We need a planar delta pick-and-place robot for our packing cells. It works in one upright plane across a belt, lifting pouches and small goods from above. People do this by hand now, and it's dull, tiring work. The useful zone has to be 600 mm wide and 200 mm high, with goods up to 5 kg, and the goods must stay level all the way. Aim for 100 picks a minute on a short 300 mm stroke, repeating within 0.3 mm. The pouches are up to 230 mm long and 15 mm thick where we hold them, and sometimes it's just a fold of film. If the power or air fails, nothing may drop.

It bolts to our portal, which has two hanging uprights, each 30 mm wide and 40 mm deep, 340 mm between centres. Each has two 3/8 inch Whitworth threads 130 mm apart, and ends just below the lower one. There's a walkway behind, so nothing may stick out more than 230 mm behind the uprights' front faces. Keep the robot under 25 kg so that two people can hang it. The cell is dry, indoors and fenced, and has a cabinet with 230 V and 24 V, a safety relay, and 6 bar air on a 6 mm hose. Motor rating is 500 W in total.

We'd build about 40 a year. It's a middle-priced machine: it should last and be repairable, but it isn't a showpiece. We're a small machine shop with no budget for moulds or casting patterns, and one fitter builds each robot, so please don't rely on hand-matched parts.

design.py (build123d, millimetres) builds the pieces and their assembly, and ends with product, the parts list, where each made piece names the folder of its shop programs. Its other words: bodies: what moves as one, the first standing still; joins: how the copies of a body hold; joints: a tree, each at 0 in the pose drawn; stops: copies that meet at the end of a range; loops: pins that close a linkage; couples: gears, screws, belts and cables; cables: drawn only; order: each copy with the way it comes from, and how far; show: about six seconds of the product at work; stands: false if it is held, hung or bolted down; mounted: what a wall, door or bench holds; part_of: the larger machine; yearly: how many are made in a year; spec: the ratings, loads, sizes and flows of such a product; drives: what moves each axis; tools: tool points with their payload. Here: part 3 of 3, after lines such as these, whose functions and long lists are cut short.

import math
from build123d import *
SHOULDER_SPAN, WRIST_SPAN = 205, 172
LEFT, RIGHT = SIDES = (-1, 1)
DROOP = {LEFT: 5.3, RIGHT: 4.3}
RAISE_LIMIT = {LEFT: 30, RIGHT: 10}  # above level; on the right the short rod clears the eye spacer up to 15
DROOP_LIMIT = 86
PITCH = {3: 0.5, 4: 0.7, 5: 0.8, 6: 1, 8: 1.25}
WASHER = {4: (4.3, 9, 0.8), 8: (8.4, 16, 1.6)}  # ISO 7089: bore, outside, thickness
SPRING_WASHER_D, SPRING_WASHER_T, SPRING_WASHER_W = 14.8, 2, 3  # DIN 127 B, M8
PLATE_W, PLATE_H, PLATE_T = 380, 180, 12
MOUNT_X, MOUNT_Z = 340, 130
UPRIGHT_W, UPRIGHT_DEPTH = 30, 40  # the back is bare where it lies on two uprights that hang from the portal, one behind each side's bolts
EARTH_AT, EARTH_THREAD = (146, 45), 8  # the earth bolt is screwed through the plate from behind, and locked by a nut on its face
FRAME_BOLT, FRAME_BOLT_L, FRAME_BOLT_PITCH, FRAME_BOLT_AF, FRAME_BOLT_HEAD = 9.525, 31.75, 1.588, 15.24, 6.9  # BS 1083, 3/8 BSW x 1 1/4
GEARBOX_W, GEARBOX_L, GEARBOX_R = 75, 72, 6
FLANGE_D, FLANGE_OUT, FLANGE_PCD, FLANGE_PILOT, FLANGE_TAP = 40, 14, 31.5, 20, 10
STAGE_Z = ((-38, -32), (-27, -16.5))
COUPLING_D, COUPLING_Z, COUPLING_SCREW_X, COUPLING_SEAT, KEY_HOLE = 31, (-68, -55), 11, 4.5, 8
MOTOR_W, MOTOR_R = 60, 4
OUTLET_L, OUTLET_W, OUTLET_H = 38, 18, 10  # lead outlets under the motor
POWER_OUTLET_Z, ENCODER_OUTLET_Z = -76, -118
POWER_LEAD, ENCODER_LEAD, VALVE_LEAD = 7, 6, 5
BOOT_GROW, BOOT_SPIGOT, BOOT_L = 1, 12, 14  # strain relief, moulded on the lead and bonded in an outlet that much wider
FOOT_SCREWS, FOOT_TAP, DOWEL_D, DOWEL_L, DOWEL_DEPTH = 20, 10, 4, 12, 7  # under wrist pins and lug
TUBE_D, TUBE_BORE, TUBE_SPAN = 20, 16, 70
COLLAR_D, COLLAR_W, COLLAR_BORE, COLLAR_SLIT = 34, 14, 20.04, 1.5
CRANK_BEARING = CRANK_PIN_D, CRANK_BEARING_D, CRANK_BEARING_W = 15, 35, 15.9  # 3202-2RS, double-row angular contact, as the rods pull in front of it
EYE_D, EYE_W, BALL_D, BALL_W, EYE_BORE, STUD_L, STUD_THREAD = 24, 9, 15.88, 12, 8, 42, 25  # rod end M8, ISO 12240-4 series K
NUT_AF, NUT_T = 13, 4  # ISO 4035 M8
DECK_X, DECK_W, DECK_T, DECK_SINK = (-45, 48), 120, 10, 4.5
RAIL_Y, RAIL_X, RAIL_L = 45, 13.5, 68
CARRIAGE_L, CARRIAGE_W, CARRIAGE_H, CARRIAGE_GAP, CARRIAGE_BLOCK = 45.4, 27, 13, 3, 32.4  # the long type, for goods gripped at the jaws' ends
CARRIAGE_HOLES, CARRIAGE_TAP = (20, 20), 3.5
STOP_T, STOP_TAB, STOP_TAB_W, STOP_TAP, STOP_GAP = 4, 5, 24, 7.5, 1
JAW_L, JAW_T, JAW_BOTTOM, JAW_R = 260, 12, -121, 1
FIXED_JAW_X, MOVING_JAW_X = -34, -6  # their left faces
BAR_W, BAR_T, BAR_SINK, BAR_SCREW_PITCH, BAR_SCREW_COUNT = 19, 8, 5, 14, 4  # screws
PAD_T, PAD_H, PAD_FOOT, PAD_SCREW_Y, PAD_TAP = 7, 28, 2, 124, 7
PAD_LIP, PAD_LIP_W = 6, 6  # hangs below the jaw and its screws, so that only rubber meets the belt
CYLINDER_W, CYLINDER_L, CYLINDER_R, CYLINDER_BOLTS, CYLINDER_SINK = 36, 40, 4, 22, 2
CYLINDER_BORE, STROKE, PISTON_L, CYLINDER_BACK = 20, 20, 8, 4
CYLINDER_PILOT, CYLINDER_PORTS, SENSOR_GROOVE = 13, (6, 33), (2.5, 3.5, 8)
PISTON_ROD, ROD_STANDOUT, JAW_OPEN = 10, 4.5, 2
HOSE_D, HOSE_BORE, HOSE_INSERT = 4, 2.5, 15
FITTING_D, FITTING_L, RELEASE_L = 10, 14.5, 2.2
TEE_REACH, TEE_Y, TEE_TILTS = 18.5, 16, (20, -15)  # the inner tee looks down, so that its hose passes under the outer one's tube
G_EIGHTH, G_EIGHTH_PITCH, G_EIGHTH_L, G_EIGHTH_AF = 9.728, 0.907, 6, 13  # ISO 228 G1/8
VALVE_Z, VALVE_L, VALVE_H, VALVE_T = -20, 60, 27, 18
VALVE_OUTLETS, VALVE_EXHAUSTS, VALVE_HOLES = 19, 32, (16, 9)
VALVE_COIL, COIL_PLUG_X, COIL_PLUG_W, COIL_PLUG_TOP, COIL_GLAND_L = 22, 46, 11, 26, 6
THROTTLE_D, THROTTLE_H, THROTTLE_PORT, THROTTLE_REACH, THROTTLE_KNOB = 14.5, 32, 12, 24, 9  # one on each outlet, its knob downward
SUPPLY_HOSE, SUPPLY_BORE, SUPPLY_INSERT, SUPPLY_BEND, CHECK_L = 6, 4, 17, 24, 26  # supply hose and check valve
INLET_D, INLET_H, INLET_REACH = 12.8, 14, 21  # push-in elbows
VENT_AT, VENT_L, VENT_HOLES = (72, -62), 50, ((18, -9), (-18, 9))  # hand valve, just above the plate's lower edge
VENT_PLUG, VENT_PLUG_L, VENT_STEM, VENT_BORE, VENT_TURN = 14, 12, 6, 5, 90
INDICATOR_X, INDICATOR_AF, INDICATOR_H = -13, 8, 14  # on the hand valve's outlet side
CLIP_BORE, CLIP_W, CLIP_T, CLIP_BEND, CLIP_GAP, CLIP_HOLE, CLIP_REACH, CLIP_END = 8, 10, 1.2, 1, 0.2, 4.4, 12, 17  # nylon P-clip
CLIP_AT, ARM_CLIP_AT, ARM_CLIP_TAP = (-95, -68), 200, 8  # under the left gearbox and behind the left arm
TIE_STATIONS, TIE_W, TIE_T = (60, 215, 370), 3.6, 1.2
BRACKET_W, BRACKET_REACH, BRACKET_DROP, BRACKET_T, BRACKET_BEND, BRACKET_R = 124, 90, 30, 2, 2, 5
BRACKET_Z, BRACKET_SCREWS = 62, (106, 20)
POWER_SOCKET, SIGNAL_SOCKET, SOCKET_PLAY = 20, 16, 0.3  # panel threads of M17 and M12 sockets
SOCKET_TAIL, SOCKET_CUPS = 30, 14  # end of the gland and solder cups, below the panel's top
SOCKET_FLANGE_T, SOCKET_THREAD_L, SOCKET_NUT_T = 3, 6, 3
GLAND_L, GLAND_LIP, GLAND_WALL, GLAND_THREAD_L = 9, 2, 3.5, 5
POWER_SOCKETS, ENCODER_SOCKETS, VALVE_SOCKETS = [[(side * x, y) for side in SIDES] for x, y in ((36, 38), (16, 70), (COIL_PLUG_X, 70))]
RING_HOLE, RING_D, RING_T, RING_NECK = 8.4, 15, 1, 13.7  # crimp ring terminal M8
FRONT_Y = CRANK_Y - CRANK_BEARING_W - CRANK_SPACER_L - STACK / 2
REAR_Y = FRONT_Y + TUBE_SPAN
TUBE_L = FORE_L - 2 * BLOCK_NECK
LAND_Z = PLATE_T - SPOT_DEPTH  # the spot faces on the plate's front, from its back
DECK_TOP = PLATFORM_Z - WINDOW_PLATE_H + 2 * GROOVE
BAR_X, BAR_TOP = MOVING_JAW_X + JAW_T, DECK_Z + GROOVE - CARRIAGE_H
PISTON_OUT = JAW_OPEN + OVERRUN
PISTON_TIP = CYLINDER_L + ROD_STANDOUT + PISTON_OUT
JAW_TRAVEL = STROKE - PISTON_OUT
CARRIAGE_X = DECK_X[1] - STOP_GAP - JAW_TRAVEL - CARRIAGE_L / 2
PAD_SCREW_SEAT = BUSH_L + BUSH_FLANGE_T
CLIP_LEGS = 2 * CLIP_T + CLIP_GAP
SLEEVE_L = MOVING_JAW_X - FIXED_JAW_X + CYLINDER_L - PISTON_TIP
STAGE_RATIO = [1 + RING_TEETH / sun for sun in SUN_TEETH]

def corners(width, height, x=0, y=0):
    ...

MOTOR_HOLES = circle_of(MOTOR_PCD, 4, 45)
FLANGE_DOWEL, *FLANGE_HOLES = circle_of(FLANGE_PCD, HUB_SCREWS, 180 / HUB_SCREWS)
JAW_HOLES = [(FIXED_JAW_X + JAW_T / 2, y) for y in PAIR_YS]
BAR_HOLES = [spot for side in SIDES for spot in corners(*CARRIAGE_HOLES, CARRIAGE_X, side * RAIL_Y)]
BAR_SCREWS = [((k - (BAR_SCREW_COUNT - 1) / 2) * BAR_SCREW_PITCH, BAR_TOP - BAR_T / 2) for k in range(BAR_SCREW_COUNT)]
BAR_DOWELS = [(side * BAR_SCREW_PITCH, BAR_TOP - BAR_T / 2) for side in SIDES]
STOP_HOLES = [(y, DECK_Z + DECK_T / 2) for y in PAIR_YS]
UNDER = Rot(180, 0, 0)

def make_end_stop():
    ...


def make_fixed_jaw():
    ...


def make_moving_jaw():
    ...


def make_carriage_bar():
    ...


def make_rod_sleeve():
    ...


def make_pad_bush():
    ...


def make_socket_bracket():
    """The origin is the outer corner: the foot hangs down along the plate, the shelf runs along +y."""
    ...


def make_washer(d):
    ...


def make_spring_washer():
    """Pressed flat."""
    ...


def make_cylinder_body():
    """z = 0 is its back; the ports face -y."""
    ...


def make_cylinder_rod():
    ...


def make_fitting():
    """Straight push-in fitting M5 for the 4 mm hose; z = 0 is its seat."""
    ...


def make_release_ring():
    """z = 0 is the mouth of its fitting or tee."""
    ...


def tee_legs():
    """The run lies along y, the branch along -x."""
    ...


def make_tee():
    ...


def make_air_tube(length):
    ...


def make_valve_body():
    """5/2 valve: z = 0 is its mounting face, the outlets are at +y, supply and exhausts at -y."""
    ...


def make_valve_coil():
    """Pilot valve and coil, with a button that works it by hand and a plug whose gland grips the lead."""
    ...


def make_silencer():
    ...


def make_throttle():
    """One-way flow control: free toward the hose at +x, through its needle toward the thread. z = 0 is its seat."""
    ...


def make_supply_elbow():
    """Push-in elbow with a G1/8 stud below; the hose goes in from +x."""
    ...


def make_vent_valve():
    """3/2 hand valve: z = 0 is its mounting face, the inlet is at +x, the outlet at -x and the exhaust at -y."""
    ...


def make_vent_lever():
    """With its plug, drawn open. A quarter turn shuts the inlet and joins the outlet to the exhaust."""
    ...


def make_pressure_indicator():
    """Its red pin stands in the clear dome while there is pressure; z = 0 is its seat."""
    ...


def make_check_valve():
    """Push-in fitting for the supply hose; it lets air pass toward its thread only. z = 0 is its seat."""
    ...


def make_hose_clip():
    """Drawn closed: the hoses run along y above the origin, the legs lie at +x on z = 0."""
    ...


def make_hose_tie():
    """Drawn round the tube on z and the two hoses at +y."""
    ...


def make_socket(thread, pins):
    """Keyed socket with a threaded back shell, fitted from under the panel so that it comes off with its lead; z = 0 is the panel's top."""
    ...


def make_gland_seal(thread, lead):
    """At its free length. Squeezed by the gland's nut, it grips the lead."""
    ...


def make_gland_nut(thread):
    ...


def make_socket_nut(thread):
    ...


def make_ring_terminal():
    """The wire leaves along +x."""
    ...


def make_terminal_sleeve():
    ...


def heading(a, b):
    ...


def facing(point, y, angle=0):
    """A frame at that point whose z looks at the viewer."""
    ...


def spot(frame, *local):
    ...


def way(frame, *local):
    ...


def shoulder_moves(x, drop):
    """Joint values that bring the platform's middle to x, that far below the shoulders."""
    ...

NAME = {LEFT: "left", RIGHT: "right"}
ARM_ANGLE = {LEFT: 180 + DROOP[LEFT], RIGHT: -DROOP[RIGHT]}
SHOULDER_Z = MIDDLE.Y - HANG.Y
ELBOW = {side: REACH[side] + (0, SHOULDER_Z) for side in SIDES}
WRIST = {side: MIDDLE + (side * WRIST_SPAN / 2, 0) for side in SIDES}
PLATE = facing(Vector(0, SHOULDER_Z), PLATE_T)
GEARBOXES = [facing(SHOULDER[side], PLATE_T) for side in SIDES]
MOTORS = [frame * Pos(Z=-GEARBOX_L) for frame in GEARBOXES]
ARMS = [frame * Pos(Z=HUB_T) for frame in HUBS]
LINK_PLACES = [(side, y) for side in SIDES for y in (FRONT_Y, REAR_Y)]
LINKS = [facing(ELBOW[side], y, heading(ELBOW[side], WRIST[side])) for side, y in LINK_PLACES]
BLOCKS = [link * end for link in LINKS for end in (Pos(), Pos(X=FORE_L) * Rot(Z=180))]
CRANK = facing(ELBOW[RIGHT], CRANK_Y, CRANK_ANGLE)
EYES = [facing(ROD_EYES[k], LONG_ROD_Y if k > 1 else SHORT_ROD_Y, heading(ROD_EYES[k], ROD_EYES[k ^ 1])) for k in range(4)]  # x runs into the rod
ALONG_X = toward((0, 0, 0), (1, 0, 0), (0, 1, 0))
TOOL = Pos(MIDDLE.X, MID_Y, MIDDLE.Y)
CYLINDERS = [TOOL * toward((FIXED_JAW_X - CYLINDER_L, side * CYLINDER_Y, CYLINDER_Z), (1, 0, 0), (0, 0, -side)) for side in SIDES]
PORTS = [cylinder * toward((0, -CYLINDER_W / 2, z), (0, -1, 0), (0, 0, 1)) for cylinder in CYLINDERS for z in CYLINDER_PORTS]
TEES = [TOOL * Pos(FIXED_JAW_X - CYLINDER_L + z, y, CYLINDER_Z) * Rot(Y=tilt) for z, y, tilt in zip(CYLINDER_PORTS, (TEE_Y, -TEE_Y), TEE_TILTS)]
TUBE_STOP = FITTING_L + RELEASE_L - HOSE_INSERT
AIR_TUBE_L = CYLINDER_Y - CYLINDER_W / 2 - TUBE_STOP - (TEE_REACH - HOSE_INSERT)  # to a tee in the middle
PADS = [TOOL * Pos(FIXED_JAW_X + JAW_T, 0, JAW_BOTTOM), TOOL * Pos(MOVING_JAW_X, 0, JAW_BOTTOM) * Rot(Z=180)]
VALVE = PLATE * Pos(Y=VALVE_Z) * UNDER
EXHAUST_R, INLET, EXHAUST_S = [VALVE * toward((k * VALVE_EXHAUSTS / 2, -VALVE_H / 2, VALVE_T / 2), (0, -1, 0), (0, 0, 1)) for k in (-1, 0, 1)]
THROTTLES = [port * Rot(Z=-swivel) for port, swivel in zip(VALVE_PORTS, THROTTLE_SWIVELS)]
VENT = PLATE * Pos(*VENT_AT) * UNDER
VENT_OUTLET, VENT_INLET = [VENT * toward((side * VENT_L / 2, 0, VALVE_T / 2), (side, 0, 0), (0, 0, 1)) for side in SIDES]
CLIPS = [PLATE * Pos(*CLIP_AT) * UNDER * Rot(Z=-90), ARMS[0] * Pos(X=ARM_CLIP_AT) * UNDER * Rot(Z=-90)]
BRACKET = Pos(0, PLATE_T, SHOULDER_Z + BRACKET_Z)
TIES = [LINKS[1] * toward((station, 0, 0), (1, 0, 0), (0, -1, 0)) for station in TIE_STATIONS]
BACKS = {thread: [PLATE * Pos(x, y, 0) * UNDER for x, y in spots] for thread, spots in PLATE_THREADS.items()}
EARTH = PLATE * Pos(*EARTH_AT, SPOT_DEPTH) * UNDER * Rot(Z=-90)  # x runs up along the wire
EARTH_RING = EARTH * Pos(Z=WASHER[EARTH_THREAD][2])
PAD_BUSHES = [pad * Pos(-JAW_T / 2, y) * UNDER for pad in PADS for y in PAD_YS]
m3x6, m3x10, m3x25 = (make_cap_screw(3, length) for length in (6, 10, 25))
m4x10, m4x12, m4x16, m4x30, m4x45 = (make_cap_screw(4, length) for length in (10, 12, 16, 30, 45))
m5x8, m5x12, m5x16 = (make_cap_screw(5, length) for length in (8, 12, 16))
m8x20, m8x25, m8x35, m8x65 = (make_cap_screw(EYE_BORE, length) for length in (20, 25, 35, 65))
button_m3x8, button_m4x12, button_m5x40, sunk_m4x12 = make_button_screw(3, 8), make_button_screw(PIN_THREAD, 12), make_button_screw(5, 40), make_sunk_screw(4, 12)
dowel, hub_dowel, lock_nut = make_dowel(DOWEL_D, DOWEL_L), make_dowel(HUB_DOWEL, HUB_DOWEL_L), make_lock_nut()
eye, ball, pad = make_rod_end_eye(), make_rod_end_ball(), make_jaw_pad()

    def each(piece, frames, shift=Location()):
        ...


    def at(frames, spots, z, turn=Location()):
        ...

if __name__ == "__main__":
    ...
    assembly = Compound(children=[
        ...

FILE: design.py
        TOOL * Pos(X=DECK_X[1]) * ALONG_X * make_end_stop(),  # End stop-1
        *each(m3x10, at([TOOL * Pos(X=DECK_X[1]) * ALONG_X], STOP_HOLES, STOP_T)),  # Stop screw
        TOOL * Pos(X=FIXED_JAW_X) * ALONG_X * make_fixed_jaw(),  # Fixed jaw-1
        *each(m4x12, at([TOOL], JAW_HOLES, DECK_TOP - DECK_SINK)),  # Jaw screw
        TOOL * Pos(X=MOVING_JAW_X) * ALONG_X * make_moving_jaw(),  # Moving jaw-1
        TOOL * make_carriage_bar(),  # Carriage bar-1
        *each(dowel, at([TOOL * Pos(X=MOVING_JAW_X) * ALONG_X], BAR_DOWELS, JAW_T - DOWEL_L / 2)),  # Bar dowel
        *each(m4x30, at([TOOL * Pos(X=MOVING_JAW_X) * ALONG_X], BAR_SCREWS, JAW_T + BAR_W)),  # Bar screw
        *each(m3x6, at([TOOL], BAR_HOLES, BAR_TOP - BAR_T + BAR_SINK, UNDER)),  # Carriage screw
        PADS[0] * pad,  # Black pad-1
        PADS[1] * pad,  # Amber pad-1
        *each(make_pad_bush(), PAD_BUSHES),  # Pad bush
        *each(button_m3x8, PAD_BUSHES, Pos(Z=PAD_SCREW_SEAT)),  # Pad screw
        *each(make_cylinder_body(), CYLINDERS),  # Cylinder body
        *each(make_cylinder_rod(), CYLINDERS),  # Cylinder rod
        *each(m4x45, at(CYLINDERS, corners(CYLINDER_BOLTS, CYLINDER_BOLTS), CYLINDER_SINK, UNDER)),  # Cylinder screw
        *each(make_rod_sleeve(), CYLINDERS, Pos(Z=PISTON_TIP)),  # Rod sleeve
        *each(button_m5x40, CYLINDERS, Pos(Z=PISTON_TIP + SLEEVE_L + JAW_T)),  # Sleeve screw
        *each(make_fitting(), PORTS),  # Cylinder fitting
        *each(make_release_ring(), PORTS, Pos(Z=FITTING_L)),  # Release ring
        *each(make_air_tube(AIR_TUBE_L + TEE_Y), PORTS[::3], Pos(Z=TUBE_STOP)),  # Long air tube
        *each(make_air_tube(AIR_TUBE_L - TEE_Y), PORTS[1:3], Pos(Z=TUBE_STOP)),  # Short air tube
        *each(make_tee(), TEES),  # Tee
        *each(make_release_ring(), [tee * leg for tee in TEES for leg in tee_legs()], Pos(Z=TEE_REACH - RELEASE_L)),  # Tee ring
        *each(make_hose_tie(), TIES),  # Hose tie
        *each(make_hose_clip(), CLIPS),  # Hose clip
        *each(make_washer(4), CLIPS, Pos(CLIP_REACH, 0, CLIP_LEGS)),  # Clip washer
        *each(m4x10, CLIPS, Pos(CLIP_REACH, 0, CLIP_LEGS + WASHER[4][2])),  # Clip screw
        VALVE * make_valve_body(),  # Valve body-1
        *each(make_valve_coil(), [VALVE * Rot(Z=180), VALVE]),  # Valve coil
        *each(m3x25, BACKS[3], Pos(Z=VALVE_T)),  # Valve screw
        *each(make_throttle(), THROTTLES),  # Throttle
        *each(make_silencer(), [EXHAUST_R, EXHAUST_S]),  # Silencer
        *each(make_supply_elbow(), [INLET, VENT_OUTLET]),  # Supply elbow
        VENT * make_vent_valve(),  # Vent valve-1
        VENT * make_vent_lever(),  # Vent lever-1
        VENT * Pos(INDICATOR_X, 0, VALVE_T) * make_pressure_indicator(),  # Pressure indicator-1
        VENT_INLET * make_check_valve(),  # Check valve-1
        BRACKET * make_socket_bracket(),  # Socket bracket-1
        *each(m5x8, BACKS[5], Pos(Z=BRACKET_T)),  # Bracket screw
        EARTH * make_washer(EARTH_THREAD),  # Earth washer-1
        EARTH_RING * make_ring_terminal(),  # Earth terminal-1
        EARTH_RING * make_terminal_sleeve(),  # Terminal sleeve-1
        EARTH_RING * Pos(Z=RING_T) * make_spring_washer(),  # Spring washer-1
        EARTH_RING * Pos(Z=RING_T + SPRING_WASHER_T) * m8x20,  # Earth screw-1
        PLATE * Pos(*EARTH_AT, LAND_Z) * lock_nut,  # Earth nut-1
        *each(make_socket(POWER_SOCKET, 7), at([BRACKET], POWER_SOCKETS, 0)),  # Power socket
        *each(make_gland_seal(POWER_SOCKET, POWER_LEAD), at([BRACKET], POWER_SOCKETS, 0)),  # Power socket seal
        *each(make_gland_nut(POWER_SOCKET), at([BRACKET], POWER_SOCKETS, 0)),  # Power socket gland
        *each(make_socket_nut(POWER_SOCKET), at([BRACKET], POWER_SOCKETS, 0)),  # Power socket nut
        *each(make_socket(SIGNAL_SOCKET, 8), at([BRACKET], ENCODER_SOCKETS, 0)),  # Encoder socket
        *each(make_gland_seal(SIGNAL_SOCKET, ENCODER_LEAD), at([BRACKET], ENCODER_SOCKETS, 0)),  # Encoder socket seal
        *each(make_gland_nut(SIGNAL_SOCKET), at([BRACKET], ENCODER_SOCKETS, 0)),  # Encoder socket gland
        *each(make_socket_nut(SIGNAL_SOCKET), at([BRACKET], ENCODER_SOCKETS, 0)),  # Encoder socket nut
        *each(make_socket(SIGNAL_SOCKET, 3), at([BRACKET], VALVE_SOCKETS, 0)),  # Coil socket
        *each(make_gland_seal(SIGNAL_SOCKET, VALVE_LEAD), at([BRACKET], VALVE_SOCKETS, 0)),  # Coil socket seal
        *each(make_gland_nut(SIGNAL_SOCKET), at([BRACKET], VALVE_SOCKETS, 0)),  # Coil socket gland
        *each(make_socket_nut(SIGNAL_SOCKET), at([BRACKET], VALVE_SOCKETS, 0)),  # Coil socket nut
    ])

# ---- Pieces ----
YELLOW, BLACK, BLUE = "#e8a70a paint", "#222327 paint", "#1450a8 plastic"
GEARBOX = "planetary gearbox 75, two stages, 50:1, 1 arcmin, 50 N m rated, 80 N m peak, preloaded output flange 31.5 for 80 N m tilting moment"
MOTOR = "AC servo motor 60, 230 V 250 W, 0.8 N m rated, 2.4 N m peak, 3000 rpm, 24 V brake, 17-bit absolute encoder, thermal protector in the winding"
CYLINDER = "short-stroke air cylinder 20 x 20, double acting, inside thread M5, 10 bar"
GUIDE = f"profile rail and carriage miniature 12, long carriage, rail {RAIL_L} long, 3.72 kN, 36 N m static in pitch and yaw"
DOUBLE_ROW = "double-row angular contact ball bearing 3202-2RS, 15 x 35 x 15.9, 6.8 kN static"
SOLENOID = "pneumatic solenoid valve 5/2, bistable, two coils, G1/8, 24 V DC 1 W"
FITTING = "one-touch air fitting M5 for 4 mm tube, blue release ring, 10 bar"
TEE = "push-in pneumatic tee, 4 mm tube, blue release rings, 10 bar"
HAND_VALVE = "pneumatic hand valve 3/2, G1/8, shuts off and vents, quarter turn with detents, sensing port M5, 10 bar"
POWER_PLUG = "keyed panel socket M17, 6 pins and earth, 630 V 8 A, D-flat, back shell with cable gland"
ENCODER_PLUG = "keyed panel socket M12 A, 8 pins, 30 V 2 A, D-flat, back shell with cable gland"
COIL_PLUG = "keyed panel power socket M12 B, 3 pins, 24 V 4 A, D-flat, back shell with cable gland"
TERMINAL = "crimp ring terminal M8, yellow, 4-6 mm2"


def made(folder, material, finish):
    return {"folder": folder, "material": material, "finish": finish}


def unit(name, material, finish, grams, threads=()):
    return {"bought": name, "material": material, "finish": finish, "grams": grams, **({"threads": list(threads)} if threads else {})}


def standard(name, finish="blackened steel"):
    return {"bought": name, "finish": finish}


def thread(d, start, end, male=False, pitch=None, hand="right"):
    return {"male": male, "d": d, "pitch": pitch or PITCH[d], "hand": hand, "from": list(start), "to": list(end)}


def threads_at(d, spots, z0, z1):
    return [thread(d, (x, y, z0), (x, y, z1)) for x, y in spots]

def pipe_thread(start, end, male=False):
    return thread(G_EIGHTH, start, end, male, G_EIGHTH_PITCH)


def rod_end(hand):
    name, tag = f"rod end M8, male, {hand}-hand, bore 8, 10 kN", hand[0].upper() + "H"
    stud = thread(EYE_BORE, (0, 0, -STUD_L), (0, 0, STUD_THREAD - STUD_L), True, hand=hand)
    return {f"Rod end {tag}": unit(name, "zinc steel", "zinc steel", 21.7, [stud]), f"Ball {tag}": unit(name, "bearing steel", "chrome", 10.3)}


def panel_socket(piece, name, d, grams, gland_grams):
    gland = (0, 0, GLAND_L - GLAND_THREAD_L - SOCKET_TAIL), (0, 0, GLAND_L - SOCKET_TAIL)
    return {piece: unit(name, "brass", "nickel", grams, [thread(d, (0, 0, -BRACKET_T), (0, 0, SOCKET_THREAD_L), True, 1.5), thread(d, *gland, True, 1.5)]),
            f"{piece} seal": unit(name, "rubber NBR", "black rubber", 1),
            f"{piece} gland": unit(name, "brass", "nickel", gland_grams, [thread(d, *gland, False, 1.5)]),
            f"{piece} nut": unit(name, "brass", "nickel", 3, [thread(d, (0, 0, 0), (0, 0, SOCKET_NUT_T), False, 1.5)])}


PIPE_STUD = pipe_thread((0, 0, 0), (0, 0, -G_EIGHTH_L), True)
GEARBOX_PIECES = {
    "Gearbox case": unit(GEARBOX, "steel", "blackened steel", 900),
    "Gearbox adapter": unit(GEARBOX, "aluminium", "aluminium", 350, threads_at(4, MOTOR_HOLES, -GEARBOX_L, 12 - GEARBOX_L)),
    "Gearbox seal": unit(GEARBOX, "rubber NBR", "black rubber", 6),
    "Gearbox output": unit(GEARBOX, "steel", "ground steel", 295, threads_at(5, FLANGE_HOLES, FLANGE_OUT, FLANGE_OUT - FLANGE_TAP)),
    "Output bearing outer": unit(GEARBOX, "bearing steel", "ground steel", 21),
    "Output bearing inner": unit(GEARBOX, "bearing steel", "ground steel", 12),
    "Output snap ring": unit(GEARBOX, "spring steel", "blackened steel", 3.5),
    "Second planet": unit(GEARBOX, "steel", "ground steel", 16),
    "First carrier": unit(GEARBOX, "steel", "steel", 78),
    "First planet": unit(GEARBOX, "steel", "ground steel", 20),
    "Input coupling": unit(GEARBOX, "steel", "steel", 85, [thread(4, (COUPLING_SCREW_X, -COLLAR_SLIT / 2, sum(COUPLING_Z) / 2), (COUPLING_SCREW_X, -10, sum(COUPLING_Z) / 2))]),
    "Input bearing outer": unit(GEARBOX, "bearing steel", "ground steel", 11),
    "Input bearing inner": unit(GEARBOX, "bearing steel", "ground steel", 7),
}
MOTOR_PIECES = {
    "Motor shield": unit(MOTOR, "aluminium", "aluminium", 135),
    "Motor housing": unit(MOTOR, "aluminium", BLACK, 245),
    "Motor cover": unit(MOTOR, "PBT-GF30", "black plastic", 75),
    "Motor stator": unit(MOTOR, "electrical steel", "steel", 265),
    "Motor winding": unit(MOTOR, "copper", "copper", 115),
    "Motor rotor": unit(MOTOR, "steel", "ground steel", 245),
    "Front motor bearing outer": unit(MOTOR, "bearing steel", "ground steel", 30),
    "Front motor bearing inner": unit(MOTOR, "bearing steel", "ground steel", 15),
    "Rear motor bearing outer": unit(MOTOR, "bearing steel", "ground steel", 13),
    "Rear motor bearing inner": unit(MOTOR, "bearing steel", "ground steel", 6),
    "Brake body": unit(MOTOR, "steel", "zinc steel", 270),
    "Brake disc": unit(MOTOR, "steel", "blackened steel", 20),
    "Encoder disc": unit(MOTOR, "aluminium", "chrome", 4),
    "Encoder board": unit(MOTOR, "FR4", "green plastic", 9),
    "Power lead boot": unit(MOTOR, "TPU", "black rubber", 0.6),
    "Encoder lead boot": unit(MOTOR, "TPU", "black rubber", 0.6),
}
PIECES = {
    "Base plate": made("base_plate", "mild steel S235", BLACK),
    "Arm hub": made("arm_hub", "steel C45", "blackened steel"),
    "Upper arm": made("upper_arm", "aluminium 7075-T6", YELLOW),
    "Elbow pin": made("elbow_pin", "alloy steel 42CrMo4", "zinc steel"),
    "Wrist pin": made("wrist_pin", "alloy steel 42CrMo4", "zinc steel"),
    "Bearing block": made("bearing_block", "aluminium 6061-T6", YELLOW),
    "Collar": made("collar", "aluminium 6061-T6", "aluminium"),
    "Block spacer": made("block_spacer", "stainless steel 303", "stainless steel"),
    "Crank spacer": made("crank_spacer", "stainless steel 303", "stainless steel"),
    "Elbow spacer": made("elbow_spacer", "stainless steel 303", "stainless steel"),
    "End cap": made("end_cap", "stainless steel 303", "stainless steel"),
    "Bell crank": made("bell_crank", "aluminium 7075-T6", YELLOW),
    "Eye spacer": made("eye_spacer", "alloy steel 42CrMo4", "zinc steel"),
    "Anchor post": made("anchor_post", "steel C45", "blackened steel"),
    "Short rod": made("short_rod", "stainless steel 304", "stainless steel"),
    "Long rod": made("long_rod", "stainless steel 304", "stainless steel"),
    "Platform": made("platform", "aluminium 6061-T6", "aluminium"),
    "Rod lug": made("rod_lug", "aluminium 6061-T6", "aluminium"),
    "Window plate": made("window_plate", "aluminium 6061-T6", "aluminium"),
    "Deck": made("deck", "aluminium 6061-T6", "aluminium"),
    "End stop": made("end_stop", "aluminium 5052-H32", "aluminium"),
    "Fixed jaw": made("fixed_jaw", "aluminium 6061-T6", "aluminium"),
    "Moving jaw": made("moving_jaw", "aluminium 6061-T6", "aluminium"),
    "Carriage bar": made("carriage_bar", "aluminium 6061-T6", "aluminium"),
    "Rod sleeve": made("rod_sleeve", "stainless steel 303", "stainless steel"),
    "Black pad": made("jaw_pad", "silicone", "black rubber"),
    "Amber pad": made("jaw_pad", "silicone", "#7d7048 rubber"),
    "Pad bush": made("pad_bush", "stainless steel 303", "stainless steel"),
    "Socket bracket": made("socket_bracket", "aluminium 5052-H32", BLACK),
    **GEARBOX_PIECES,
    **MOTOR_PIECES,
    **rod_end("right"),
    **rod_end("left"),
    **panel_socket("Power socket", POWER_PLUG, POWER_SOCKET, 45, 12),
    **panel_socket("Encoder socket", ENCODER_PLUG, SIGNAL_SOCKET, 24, 9),
    **panel_socket("Coil socket", COIL_PLUG, SIGNAL_SOCKET, 22, 9),
    "Carbon tube": unit(f"carbon fibre tube 20 x 16, roll-wrapped, cut to {TUBE_L}", "carbon fibre", "#26272b plastic", 87),
    "Bearing outer": standard("BEARING 6801", "ground steel"),
    "Bearing inner": standard("BEARING 6801", "ground steel"),
    "Crank bearing outer": unit(DOUBLE_ROW, "bearing steel", "ground steel", 45),
    "Crank bearing inner": unit(DOUBLE_ROW, "bearing steel", "ground steel", 21),
    "Rail": unit(GUIDE, "bearing steel", "ground steel", 44),
    "Carriage": unit(GUIDE, "bearing steel", "blackened steel", 54, threads_at(3, corners(*CARRIAGE_HOLES), CARRIAGE_H, CARRIAGE_H - CARRIAGE_TAP)),
    "Cylinder body": unit(CYLINDER, "aluminium", "aluminium", 100, [thread(5, (0, -CYLINDER_W / 2, z), (0, 5 - CYLINDER_W / 2, z)) for z in CYLINDER_PORTS]),
    "Cylinder rod": unit(CYLINDER, "stainless steel", "stainless steel", 28, threads_at(5, [(0, 0)], PISTON_TIP, PISTON_TIP - FOOT_TAP)),
    "Cylinder fitting": unit(FITTING, "brass", "nickel", 6, [thread(5, (0, 0, 0), (0, 0, -4), True)]),
    "Release ring": unit(FITTING, "POM", BLUE, 0.2),
    "Tee": unit(TEE, "PBT", "black plastic", 5.4),
    "Tee ring": unit(TEE, "POM", BLUE, 0.2),
    "Long air tube": unit("polyurethane air tube 4 x 2.5, long cut", "TPU", BLUE, 0.7),
    "Short air tube": unit("polyurethane air tube 4 x 2.5, short cut", "TPU", BLUE, 0.4),
    "Hose tie": {**unit("cable tie 3.6 x 140, nylon, 180 N", "PA66", "black plastic", 0.7), "flexible": True},
    "Hose clip": {**unit("nylon P-clip 8 mm, 10 wide, M4, black", "pa6", "black plastic", 0.75), "flexible": True},
    **{piece: unit(f"push-in blanking plug {hole:g}", "rubber NBR", "black rubber", 0.5)
       for piece, hole in (("Key hole plug", KEY_HOLE), ("Large blanking plug", POWER_LEAD + BOOT_GROW), ("Small blanking plug", ENCODER_LEAD + BOOT_GROW))},
    "Earth terminal": unit(TERMINAL, "copper, tinned", "tin", 2.19),
    "Terminal sleeve": unit(TERMINAL, "pvc", "yellow plastic", 0.19),
    "Spring washer": unit("spring lock washer M8, DIN 127 B, 8.1 x 14.8 x 2", "zinc steel", "zinc steel", 1.64),
    **{piece: standard(f"ISO7089 M{d}", "zinc steel") for piece, d in (("Clip washer", 4), ("Earth washer", EARTH_THREAD))},
    "Earth nut": standard("ISO4035 M8", "zinc steel"),
    "Eye washer": unit("hardened washer M8, ISO 7089, 300 HV, 8.4 x 16 x 1.6", "steel", "zinc steel", 1.8),
    "Valve body": unit(SOLENOID, "aluminium", "aluminium", 58,
                       [pipe_thread((side * VALVE_OUTLETS / 2, VALVE_H / 2, VALVE_T / 2), (side * VALVE_OUTLETS / 2, VALVE_H / 2 - 8, VALVE_T / 2)) for side in SIDES]
                       + [pipe_thread((k * VALVE_EXHAUSTS / 2, -VALVE_H / 2, VALVE_T / 2), (k * VALVE_EXHAUSTS / 2, 8 - VALVE_H / 2, VALVE_T / 2)) for k in (-1, 0, 1)]),
    "Valve coil": unit(SOLENOID, "PA6 over copper", "black plastic", 25),
    "Throttle": unit("one-way flow control G1/8, 4 mm tube, swivelling, throttles from tube to thread, locking knob, 10 bar", "brass", "nickel", 15, [PIPE_STUD]),
    "Silencer": unit("sintered bronze silencer G1/8", "bronze", "brass", 8, [PIPE_STUD]),
    "Supply elbow": unit("push-in elbow G1/8, 6 mm tube, swivelling, 10 bar", "brass", "nickel", 13, [PIPE_STUD]),
    "Vent valve": unit(HAND_VALVE, "aluminium", "aluminium", 52, [pipe_thread((side * VENT_L / 2, 0, VALVE_T / 2), (side * (VENT_L / 2 - 8), 0, VALVE_T / 2)) for side in SIDES]
                       + threads_at(5, [(INDICATOR_X, 0)], VALVE_T, VALVE_T - 5)),
    "Vent lever": unit(HAND_VALVE, "POM", "red plastic", 8),
    "Pressure indicator": unit("pneumatic pop-up pressure indicator M5, 10 bar", "brass", "nickel", 4, [thread(5, (0, 0, 0), (0, 0, -4), True)]),
    "Check valve": unit("push-in pneumatic check valve G1/8, 6 mm tube to thread, 10 bar", "brass", "nickel", 17, [PIPE_STUD]),
    "Frame bolt": {**unit("hexagon screw 3/8 BSW x 1 1/4, BS 1083", "steel", "zinc steel", 27, [thread(FRAME_BOLT, (0, 0, 0), (0, 0, -FRAME_BOLT_L), True, FRAME_BOLT_PITCH)]), "hosted": True},
    "Lock nut RH": standard("ISO4035 M8", "stainless steel"),
    "Lock nut LH": unit("thin nut M8, left-hand, to ISO 4035", "stainless steel", "stainless steel", 3, [thread(EYE_BORE, (0, 0, 0), (0, 0, NUT_T), hand="left")]),
    "Hub dowel": standard("ISO2338 5x12", "ground steel"),
    "Arm dowel": standard("ISO2338 5x12", "ground steel"),
    "Platform dowel": standard("ISO2338 4x12", "ground steel"),
    "Bar dowel": standard("ISO2338 4x12", "ground steel"),
    "Elbow screw": standard("ISO10642 M4x12"),
    "Pad screw": standard("ISO7380 M3x8"),
    "Cap screw": standard("ISO7380 M4x12"),
    "Sleeve screw": standard("ISO7380 M5x40"),
    **{piece: standard(f"ISO4762 {size}") for piece, size in {
        "Gearbox screw": "M6x70", "Coupling screw": "M4x12", "Motor screw": "M4x16", "Hub screw": "M5x12", "Arm screw": "M6x16",
        "Collar screw": "M4x12", "Anchor bolt": "M8x65", "Eye bolt": "M8x25", "Spacer bolt": "M8x35", "Foot screw": "M5x16", "Tool screw": "M4x16",
        "Deck screw": "M4x12", "Rail screw": "M3x10", "Stop screw": "M3x10", "Jaw screw": "M4x12", "Bar screw": "M4x30",
        "Carriage screw": "M3x6", "Cylinder screw": "M4x45", "Clip screw": "M4x10", "Valve screw": "M3x25",
        "Bracket screw": "M5x8", "Earth screw": "M8x20"}.items()},
}


# ---- What moves as one ----
def run(piece, count, k=0):
    """The k-th run of that many copies."""
    return [f"{piece}-{k * count + n + 1}" for n in range(count)]


def runs(k, **counts):
    return [copy for piece, count in counts.items() for copy in run(piece.replace("_", " "), count, k)]


def stack(block):
    """What the pin clamps in that bearing block."""
    return runs(block, Bearing_inner=2, Block_spacer=1, End_cap=1, Cap_screw=1)


LINK_NAMES = [f"{NAME[side]} {'front' if y == FRONT_Y else 'rear'} link" for side, y in LINK_PLACES]
BODIES = {"base": ["Base plate-1"]}
for k, side in enumerate(SIDES):
    BODIES[f"{NAME[side]} arm"] = runs(k, Upper_arm=1, Arm_hub=1, Gearbox_output=1, Output_bearing_inner=2, Output_snap_ring=1, Hub_screw=7, Hub_dowel=1, Arm_dowel=1, Arm_screw=8, Elbow_pin=1, Elbow_screw=6, Crank_spacer=1) + stack(4 * k) + stack(4 * k + 2)
    BODIES[f"{NAME[side]} rotor"] = runs(k, Motor_rotor=1, Front_motor_bearing_inner=1, Rear_motor_bearing_inner=1, Brake_disc=1, Encoder_disc=1, Input_coupling=1, Coupling_screw=1, Input_bearing_inner=1)
    BODIES[f"{NAME[side]} carrier"] = runs(k, First_carrier=1, First_planet=3)
    BODIES[f"{NAME[side]} arm"] += runs(k, Second_planet=3)
BODIES["left arm"] += ["Elbow spacer-1", "Hose clip-2", "Clip washer-2", "Clip screw-2"]
BODIES["right arm"] += ["Crank bearing inner-1"]
for k, name in enumerate(LINK_NAMES):
    BODIES[name] = runs(k, Carbon_tube=1, Bearing_block=2, Collar=2, Collar_screw=2, Bearing_outer=4)
BODIES["left rear link"] += run("Hose tie", 3)
BODIES["crank"] = ["Bell crank-1", "Crank bearing outer-1", "Ball LH-1", "Eye washer-2", "Eye bolt-1", "Ball RH-2", "Eye spacer-1", "Spacer bolt-1"]
BODIES["short rod"] = ["Short rod-1", *runs(0, Rod_end_RH=1, Rod_end_LH=1, Lock_nut_RH=1, Lock_nut_LH=1)]
BODIES["long rod"] = ["Long rod-1", *runs(1, Rod_end_RH=1, Rod_end_LH=1, Lock_nut_RH=1, Lock_nut_LH=1)]
BODIES["platform"] = runs(0, Platform=1, Wrist_pin=2, Rod_lug=1, Platform_dowel=5, Foot_screw=6, Window_plate=2, Tool_screw=6, Deck=1, Deck_screw=6, Rail=2, Rail_screw=6, End_stop=1, Stop_screw=4,
                          Fixed_jaw=1, Jaw_screw=4, Black_pad=1, Pad_bush=3, Pad_screw=3, Cylinder_body=2, Cylinder_screw=8, Cylinder_fitting=4, Release_ring=4, Long_air_tube=2, Short_air_tube=2, Tee=2, Tee_ring=6)
BODIES["platform"] += ["Ball LH-2", "Eye washer-3", "Eye bolt-2"] + [copy for block in (1, 3, 5, 7) for copy in stack(block)]
BODIES["jaw"] = runs(0, Moving_jaw=1, Carriage_bar=1, Bar_dowel=2, Bar_screw=BAR_SCREW_COUNT, Carriage=2, Carriage_screw=8, Amber_pad=1, Cylinder_rod=2, Rod_sleeve=2, Sleeve_screw=2) + runs(1, Pad_bush=3, Pad_screw=3)
BODIES["vent lever"] = ["Vent lever-1"]

AIR_TUBES = ["Long air tube-1", "Short air tube-1", "Short air tube-2", "Long air tube-2"]  # in the order of the ports
PLUGGED = {"Key hole plug": "Gearbox adapter", "Large blanking plug": "Motor housing", "Small blanking plug": "Motor cover"}
# All screws but the earth screw take medium thread locker
JOINS = [
    *[[f"Bearing outer-{2 * n + 1}", f"Bearing block-{n + 1}", "press"] for n in range(8)],  # the front ones: a light press to a shoulder, with retaining compound
    ["Crank bearing outer-1", "Bell crank-1", "press"],  # likewise
    *[[f"Bearing block-{n + 1}", f"Carbon tube-{n // 2 + 1}", "glue"] for n in range(8)],  # epoxy, in a jig that sets the length, after the blocks are coated
    *[[f"Collar-{n + 1}", f"Carbon tube-{n // 2 + 1}", "clamp"] for n in range(8)],
    *[[f"Input coupling-{n}", f"Motor rotor-{n}", "clamp"] for n in (1, 2)],
    *[[f"{dowel}-{n}", f"Arm hub-{n}", "press"] for dowel in ("Hub dowel", "Arm dowel") for n in (1, 2)],
    *[[copy, "Platform-1", "press"] for copy in run("Platform dowel", 5)],
    *[[copy, "Moving jaw-1", "press"] for copy in run("Bar dowel", 2)],
    *[[tube, holder, "press"] for n, tube in enumerate(AIR_TUBES) for holder in (f"Cylinder fitting-{n + 1}", f"Tee-{n % 2 + 1}")],  # pushed in, and held by a grab ring and a lip seal
    *[[f"{plug}-{n}", f"{holder}-{n}", "press"] for plug, holder in PLUGGED.items() for n in (1, 2)],
    *[[copy, "Carbon tube-2", "tie"] for copy in run("Hose tie", 3)],
    ["Black pad-1", "Fixed jaw-1", "glue"],  # primer and silicone adhesive
    ["Amber pad-1", "Moving jaw-1", "glue"],
]

# ---- Joints; a shoulder's positive way lowers its arm ----
FRONT, BACK, UP, DOWN, TO_LEFT, TO_RIGHT = [0, -1, 0], [0, 1, 0], [0, 0, 1], [0, 0, -1], [-1, 0, 0], [1, 0, 0]


def hinge(name, on, moves, frame, axis=BACK, **more):
    return {"name": name, "type": "hinge", "on": on, "moves": moves, "at": spot(frame), "axis": axis, **more}


# Elbows, wrists, crank and rods have no range of their own: the loops set it
JOINTS, COUPLES = [], []
for k, side in enumerate(SIDES):
    name, axis = NAME[side], [0, side, 0]
    JOINTS += [
        hinge(f"{name} shoulder", "base", f"{name} arm", GEARBOXES[k], axis, range=[-RAISE_LIMIT[side] - DROOP[side], DROOP_LIMIT - DROOP[side]], after={f"{NAME[-side]} shoulder": 0}),
        hinge(f"{name} rotor", "base", f"{name} rotor", MOTORS[k], axis),
        hinge(f"{name} carrier", "base", f"{name} carrier", GEARBOXES[k] * Pos(Z=STAGE_Z[0][1]), axis),
        *[hinge(LINK_NAMES[n].replace("link", "elbow"), f"{name} arm", LINK_NAMES[n], LINKS[n]) for n in (2 * k, 2 * k + 1)],
    ]
    COUPLES += [
        {"follows": f"{name} carrier", "drive": f"{name} shoulder", "ratio": STAGE_RATIO[1], "between": [f"First carrier-{k + 1}", f"Gearbox output-{k + 1}"], "unit": True},
        {"follows": f"{name} rotor", "drive": f"{name} carrier", "ratio": STAGE_RATIO[0], "between": [f"Input coupling-{k + 1}", f"First carrier-{k + 1}"], "unit": True},
    ]
JOINTS += [
    hinge("wrist", "right front link", "platform", BLOCKS[5]),
    hinge("crank", "right arm", "crank", CRANK * Pos(Z=CRANK_BEARING_W / 2)),
    hinge("short rod", "base", "short rod", EYES[0]),
    hinge("long rod", "crank", "long rod", EYES[2]),
    {"name": "grip", "type": "slide", "on": "platform", "moves": "jaw", "at": spot(TOOL, CARRIAGE_X, 0, BAR_TOP), "axis": TO_RIGHT, "range": [-JAW_OPEN, JAW_TRAVEL]},
    hinge("vent", "base", "vent lever", VENT * Pos(Z=VALVE_T / 2), range=[0, VENT_TURN], holds_by=["Vent lever-1", "Vent valve-1"]),
]
LOOPS = [{"between": pair, "at": spot(frame), "axis": BACK} for pair, frame in [
    *[([LINK_NAMES[n], "platform"], BLOCKS[2 * n + 1]) for n in (0, 1, 3)], (["short rod", "crank"], EYES[1]), (["long rod", "platform"], EYES[3])]]


def rear(x, y, z, direction):
    """A point behind the plate, from the middle of its back at shoulder height."""
    return ["base", [x, PLATE_T + y, SHOULDER_Z + z], direction]


def motor_lead(side, d, outlet_z, socket, finish):
    x, y, low, bend, rise = side * socket[0], GEARBOX_L - outlet_z, -(MOTOR_W + OUTLET_H) / 2, 3.5 * d, socket[1]
    inward = [-side, 0, 0]
    return {"d": d, "finish": finish, "through": [
        rear(side * (SHOULDER_SPAN / 2 - 2), y, low, inward), rear(x + side * bend, y, low, inward), rear(x, y - bend, low, FRONT),
        rear(x, rise + bend, low, FRONT), rear(x, rise, low + bend, UP), rear(x, rise, BRACKET_Z - SOCKET_CUPS, UP)]}


def valve_lead(k):
    (x, y), bend = VALVE_SOCKETS[k], 4 * VALVE_LEAD
    return {"d": VALVE_LEAD, "finish": "grey rubber", "through": [
        rear(x, COIL_PLUG_TOP - COIL_GLAND_L, VALVE_Z, BACK), rear(x, y - bend, VALVE_Z, BACK), rear(x, y, VALVE_Z + bend, UP), rear(x, y, BRACKET_Z - SOCKET_CUPS, UP)]}


def supply_hose():
    """From the hand valve to the 5/2 valve, in a bow that stays in front of the motors' leads."""
    ends = [frame * Pos(INLET_REACH, 0, INLET_H) for frame in (VENT_OUTLET, INLET)]
    across = (ends[1].position - ends[0].position).normalized()
    first, last = ([["base", spot(end, reach), direction] for reach in (1 - SUPPLY_INSERT, 2)] for end, direction in zip(ends, (BACK, FRONT)))
    crown = [["base", list(Vector(spot(end, 2 + SUPPLY_BEND)) - across * side * SUPPLY_BEND), list(across)] for end, side in zip(ends, SIDES)]
    return {"d": SUPPLY_HOSE, "finish": BLUE, "through": first + crown + last[::-1]}


def hose(k, start, loop):
    """From its throttle through a clip on the plate and one on the left arm, down the rear tube, and through the loop to a tee."""
    off, link = HOSE_D / 2 * (1 - 2 * k), LINKS[1]
    port, depth = THROTTLES[k] * Pos(THROTTLE_REACH, 0, THROTTLE_PORT), CLIP_BORE / 2 + CLIP_T
    low, behind = CLIP_AT[1] + off, -(TUBE_D + HOSE_D) / 2
    beside = -(MOUNT_X - UPRIGHT_W) / 2 + 25 + off  # where it turns back, to pass behind the upright
    round_elbow = facing(ELBOW[LEFT], REAR_Y, (ARM_ANGLE[LEFT] + heading(ELBOW[LEFT], WRIST[LEFT]) + 360) / 2)
    return {"d": HOSE_D, "finish": BLUE, "through": [
        *[["base", spot(port, reach), way(port, 1, 0, 0)] for reach in (1 - HOSE_INSERT, 2)], *start,
        *[rear(CLIP_AT[0] - side * CLIP_W / 2, depth, low, TO_LEFT) for side in SIDES], rear(beside, UPRIGHT_DEPTH - 5, low, BACK),
        ["left arm", spot(ARMS[0], 100, off, 2 * off - 110), way(ARMS[0], 1, -0.3, 0.1)],
        *[["left arm", spot(ARMS[0], ARM_CLIP_AT + side * CLIP_W / 2, off, -depth), way(ARMS[0], 1, 0, 0)] for side in SIDES],
        ["left rear link", spot(round_elbow, 0, 12 + 2 * off, -48), way(round_elbow, 1, 0, 0)],
        *[["left rear link", spot(link, station, off, behind), way(link, 1, 0, 0)] for station in TIE_STATIONS],
        *[["platform", spot(TOOL, *point), list(direction)] for point, direction in loop],
        *[["platform", spot(TEES[k], -reach), way(TEES[k], 1, 0, 0)] for reach in (TEE_REACH + 2, TEE_REACH - HOSE_INSERT + 1)]]}


# Supplies come from the cabinet, behind its isolator, 6 A breaker and 2 A fuse for the 24 V, through the sockets on the bracket.
# The robot works inside a guarded cell. Its door switch and stop button make a category 1 stop: the drives slow down on the path,
# then the safety relay takes their torque off and drops the brakes. The same relay cuts both valve coils at once.
# Earth: the cabinet's earth bar sends a green and yellow wire of 4 mm2 to the ring terminal on the earth bolt, which takes no other wire.
# Each power socket's earth contact takes its motor's core alone. The bracket lies bare on the plate, and is earthed through its two screws.
# 230 V 3-phase, 1.9 A rated and 5.7 A peak a motor: servo drive, power socket, orange lead (U, V, W, earth, 0.75 mm2), winding.
# 24 V, 0.3 A a brake: the drive's brake output, two more cores of the same socket and lead, brake coil.
# 5 V, 0.2 A an encoder: the drive's feedback input, encoder socket, green lead (supply, data and battery pairs), encoder board.
# 24 V, 0.04 A a coil: two controller outputs, two coil sockets and grey leads; a pulse on one shuts the jaws, on the other opens them.
# Without current the spool stays where it is: open jaws stay open and a load stays gripped, until a coil's button is pressed.
# Air at 6 bar: check valve, hand valve, supply hose, 5/2 valve, two throttles, two blue hoses, two tees, both ends of both cylinders.
# The check valve keeps the grip if the supply fails. Before work at the jaws, the red lever is turned down: it shuts the supply off and vents
# the gripper, whichever way the spool stands, and the indicator's pin drops. It is turned back while the cell's air is still locked out.
# The throttles meter the air out. They are set and locked at 0.07 s to open and 0.1 s to shut: the jaw lands at 0.3 m/s or less, with 0.03 J.
CABLES = [
    *[motor_lead(side, POWER_LEAD, POWER_OUTLET_Z, POWER_SOCKETS[1], "orange rubber") for side in SIDES],
    *[motor_lead(side, ENCODER_LEAD, ENCODER_OUTLET_Z, ENCODER_SOCKETS[1], "green rubber") for side in SIDES],
    valve_lead(0), valve_lead(1), supply_hose(),
    hose(0, [], [((-166, 85, 15), (0.05, 0.1, -1)), ((-146, 65, -81), (0.55, -0.65, -0.55))]),
    hose(1, [rear(-34, 34, -57, [-1, 0, -0.45])], [((-170, 75, 17), (0.05, 0, -1)), ((-155, 55, -68), (0.35, -0.55, -0.7)), ((-104, 2, -99), (0.85, -0.55, -0.15))]),
]


# ---- Order of assembly ----
def put(copies, direction=None, travel=30, **more):
    copies = [copies] if isinstance(copies, str) else copies
    return {"put": copies, **({"from": direction, "travel": travel} if direction else {}), **more}


def group(name, *steps):
    return {"group": name, "steps": list(steps)}


def block_steps(n):
    front, back = (runs(m, Bearing_outer=1, Bearing_inner=1) for m in (2 * n, 2 * n + 1))
    return [put(f"Bearing block-{n + 1}"), put(front, FRONT, 15), put(f"Block spacer-{n + 1}", BACK), put(back, BACK, 15)]


def link_steps(k):
    down, up = way(LINKS[k], 1, 0, 0), way(LINKS[k], -1, 0, 0)
    upper, lower = 2 * k, 2 * k + 1
    return [*[group(f"block {n + 1}", *block_steps(n)) for n in (upper, lower)],
            group(LINK_NAMES[k], put(f"Carbon tube-{k + 1}"), put(f"Collar-{upper + 1}", up), put(f"Collar-{lower + 1}", down),
                  put(f"@block {upper + 1}", up, 45), put(f"@block {lower + 1}", down, 45), put(run("Collar screw", 2, k), FRONT))]


def drive_steps(k):
    doubled = {"Output bearing outer": 2, "Output bearing inner": 2, "Second planet": 3, "First planet": 3}
    gearbox = [copy for piece in GEARBOX_PIECES for copy in run(piece, doubled.get(piece, 1), k)]
    return [put(gearbox, BACK, 40), put(run("Gearbox screw", 4, k), BACK, 80),
            put([f"{piece}-{k + 1}" for piece in MOTOR_PIECES], BACK, 45), put(run("Motor screw", 4, k), BACK, 130),
            put(run("Coupling screw", 1, k), UP, 50), put(run("Key hole plug", 1, k), UP), put(runs(k, Large_blanking_plug=1, Small_blanking_plug=1), [SIDES[k], 0, 0])]


def arm_steps(k):
    """The dowels are pressed home on the bench, and the hub's screws draw it onto the flange: no pressing force goes through the gearbox's bearings."""
    return [group(f"hub {k + 1}", put(f"Arm hub-{k + 1}"), put(f"Hub dowel-{k + 1}", BACK), put(f"Arm dowel-{k + 1}", FRONT)),
            put(f"@hub {k + 1}", FRONT), put(run("Hub screw", 7, k), FRONT),
            group(f"arm {k + 1}", put(f"Upper arm-{k + 1}"), put(f"Elbow pin-{k + 1}", BACK, 60), put(run("Elbow screw", 6, k), FRONT)),
            put(f"@arm {k + 1}", FRONT), put(run("Arm screw", 8, k), FRONT)]


def rod_steps(k, rod):
    steps = [put(rod)]
    for tag, frame in (("RH", EYES[2 * k]), ("LH", EYES[2 * k + 1])):
        steps += [group(f"{tag} end {k + 1}", put([f"Rod end {tag}-{k + 1}", f"Ball {tag}-{k + 1}"]), put(f"Lock nut {tag}-{k + 1}", way(frame, 1, 0, 0))),
                  put(f"@{tag} end {k + 1}", way(frame, -1, 0, 0))]
    return [step for step in steps if "group" in step] + [group(f"rod {k + 1}", *[step for step in steps if "put" in step]), put(f"@rod {k + 1}", FRONT)]


def cylinder_steps(k, inward):
    return [put(runs(k, Cylinder_body=1, Cylinder_rod=1)), *[put(runs(n, Cylinder_fitting=1, Release_ring=1), inward) for n in (2 * k, 2 * k + 1)], put(AIR_TUBES[2 * k:2 * k + 2], inward)]


# Leads are fitted with their motor or valve and their socket, and the hoses last; the order lists solid pieces only
ORDER = [
    put("Base plate-1"), put(run("Frame bolt", 4), FRONT, 40),
    group("valve", put(runs(0, Valve_body=1, Valve_coil=2)), put("Supply elbow-1", UP), put(run("Silencer", 2), UP), put(run("Throttle", 2), DOWN)),
    group("hand valve", put(["Vent valve-1", "Vent lever-1"]), put("Supply elbow-2", TO_LEFT), put("Check valve-1", TO_RIGHT), put("Pressure indicator-1", BACK)),
    put("@valve", BACK), put("@hand valve", BACK), put(run("Valve screw", 4), BACK, 35),
    put("Earth washer-1", BACK), put(["Earth terminal-1", "Terminal sleeve-1"], BACK), put("Spring washer-1", BACK), put("Earth screw-1", BACK), put("Earth nut-1", FRONT),
    put("Socket bracket-1", BACK), put(run("Bracket screw", 2), BACK, 100), *drive_steps(0), *drive_steps(1),
    *[step for socket in ("Power socket", "Encoder socket", "Coil socket") for n in (1, 2)
      for step in (put([f"{socket}-{n}", f"{socket} seal-{n}", f"{socket} gland-{n}"], DOWN, 18), put(f"{socket} nut-{n}", UP))],
    *arm_steps(0), *arm_steps(1), *[put(run(piece, 2), BACK) for piece in ("Hose clip", "Clip washer", "Clip screw")],
    put("Elbow spacer-1", FRONT, 45),
    group("crank", put("Bell crank-1"), put(["Crank bearing outer-1", "Crank bearing inner-1"], BACK)), put("@crank", FRONT, 45), put(run("Crank spacer", 2), FRONT),
    *[step for k in range(4) for step in link_steps(k)],
    group("rear cylinder", *cylinder_steps(1, FRONT)),
    group("cylinders", *cylinder_steps(0, BACK), *[put(runs(k, Tee=1, Tee_ring=3), BACK) for k in (0, 1)], put("@rear cylinder", BACK)),
    group("fixed jaw", put("Fixed jaw-1"), put("Black pad-1", TO_RIGHT), put(run("Pad bush", 3), DOWN), put(run("Pad screw", 3), DOWN), put("@cylinders", TO_LEFT), put(run("Cylinder screw", 8), TO_LEFT, 55), put(run("Rod sleeve", 2), TO_RIGHT)),
    group("moving jaw", put("Moving jaw-1"), put("Amber pad-1", TO_LEFT), put(run("Pad bush", 3, 1), DOWN), put(run("Pad screw", 3, 1), DOWN), put(run("Bar dowel", 2), TO_RIGHT)),
    group("gripper", put("Deck-1"), put(run("Window plate", 2), UP), put(run("Deck screw", 6), DOWN),
          put(run("Rail", 2), DOWN), put(run("Rail screw", 6), DOWN), put(run("Carriage", 2), TO_RIGHT, 70),  # slid on from their transport rails
          put("End stop-1", TO_RIGHT), put(run("Stop screw", 4), TO_RIGHT), put("Carriage bar-1", DOWN), put(run("Carriage screw", 8), DOWN),
          put("@moving jaw", TO_LEFT, 60), put(run("Bar screw", BAR_SCREW_COUNT), TO_RIGHT, 50),
          put("@fixed jaw", TO_LEFT, 45), put(run("Jaw screw", 4), UP), put(run("Sleeve screw", 2), TO_RIGHT, 50)),
    group("platform", put("Platform-1"), put(run("Platform dowel", 5), UP), put(run("Wrist pin", 2) + ["Rod lug-1"], UP), put(run("Foot screw", 6), DOWN),
          put("@gripper", DOWN), put(run("Tool screw", 6), UP, 50)),
    put("@left rear link", BACK, 40), put("@right rear link", BACK, 40), put("@platform", FRONT, 40), put("@left front link", FRONT, 40), put("@right front link", FRONT, 40),
    *[put([f"{piece}-{n + 1}" for n in range(8) if (n % 4 > 1) == behind], BACK if behind else FRONT) for behind in (False, True) for piece in ("End cap", "Cap screw")],
    put("Anchor post-1", FRONT), put(run("Eye washer", 2), FRONT), *rod_steps(0, "Short rod-1"), put(["Anchor bolt-1", "Eye bolt-1"], FRONT, 75),
    put(["Eye spacer-1", "Eye washer-3"], FRONT), *rod_steps(1, "Long rod-1"), put(["Spacer bolt-1", "Eye bolt-2"], FRONT, 45),
    put(run("Hose tie", 3), in_place="tied"),
]

# ---- One pick: across the 600 x 200 work zone and back ----
ZONE_W, ZONE_TOP, ZONE_H = 600, 490, 200
OPEN, SHUT = {"grip": JAW_TRAVEL}, {"grip": 0}
SHOW = [{"move": move, "seconds": seconds} for move, seconds in [
    ({**shoulder_moves(-ZONE_W / 2, ZONE_TOP), **OPEN}, 0.9), (shoulder_moves(-ZONE_W / 2, ZONE_TOP + ZONE_H), 0.6), (SHUT, 0.3),
    (shoulder_moves(-ZONE_W / 2, ZONE_TOP), 0.6), (shoulder_moves(0, ZONE_TOP), 0.5), (shoulder_moves(ZONE_W / 2, ZONE_TOP), 0.5),
    (shoulder_moves(ZONE_W / 2, ZONE_TOP + ZONE_H), 0.6), (OPEN, 0.3), (shoulder_moves(ZONE_W / 2, ZONE_TOP), 0.6),
    ({"left shoulder": 0, "right shoulder": 0, **SHUT}, 0.9)]]

product = {
    "name": "Planar delta pick-and-place robot",
    "yearly": 40,
    "pieces": PIECES,
    "bodies": BODIES,
    "joins": JOINS,
    "joints": JOINTS,
    "loops": LOOPS,
    "couples": COUPLES,
    # The pistons end the opening stroke; the end stop stands 1 further on, and only keeps the carriages on their rails when the rods are unscrewed
    "stops": [{"joint": "grip", "at": -JAW_OPEN, "between": ["Amber pad-1", "Black pad-1"]}, {"joint": "grip", "at": JAW_TRAVEL, "between": ["Cylinder rod-1", "Cylinder body-1"]},
              *[{"joint": "vent", "at": end, "between": ["Vent lever-1", "Vent valve-1"]} for end in (0, VENT_TURN)]],
    "drives": [
        # 0.8 N m and 3000 rpm through 50:1 at 95%; the drive limits the motor's 114 N m peak to the gearbox's 80
        *[{"joint": f"{NAME[side]} shoulder", "by": [f"Motor stator-{k + 1}", f"Motor rotor-{k + 1}"], "rated": 38, "peak": 80, "speed": 360, "brake": True} for k, side in enumerate(SIDES)],
        # two pistons of 20 on rods of 10, pulling at 6 bar, with and without friction, as fast as the throttles let them; the pair is listed by its first cylinder
        {"joint": "grip", "by": ["Cylinder body-1", "Cylinder rod-1"], "rated": 240, "peak": 282, "speed": 300},
    ],
    "tools": [{"on": "Fixed jaw-1", "at": spot(TOOL, (FIXED_JAW_X + JAW_T + MOVING_JAW_X) / 2, 0, JAW_BOTTOM - PAD_LIP + PAD_H / 2), "payload_kg": 5}],
    "cables": CABLES,
    "order": ORDER,
    "show": SHOW,
    "stands": False,
    "part_of": "picking cell with a portal frame",
    "mounted": ["Base plate-1", *run("Frame bolt", 4)],
    "spec": {
        "grams": 19000,
        "volts": 230,
        "watts": 500,
        "flows": [
            {"of": "air", "bar": 6, "in": spot(VENT_INLET, 0, 0, CHECK_L - 1), "out": spot(VENT_OUTLET, INLET_REACH - 1, 0, INLET_H), "open": {"vent": 0}, "shut": {"vent": VENT_TURN}, "bore": 3},
            {"of": "air", "bar": 6, "in": spot(VENT_OUTLET, INLET_REACH - 1, 0, INLET_H), "out": spot(VENT, 0, 1 - VALVE_H / 2, VALVE_T / 2), "open": {"vent": VENT_TURN}, "shut": {"vent": 0}, "bore": 3},
            *[{"of": "air", "bar": 6, "in": spot(tee, RELEASE_L - TEE_REACH + 1), "out": spot(CYLINDERS[0], 0, -(PISTON_ROD + CYLINDER_BORE) / 4, z), "bore": 1.5}
              for tee, z in zip(TEES, (CYLINDER_BACK + PISTON_OUT / 2, CYLINDER_BACK + PISTON_L + STROKE / 2))]],
    },
}
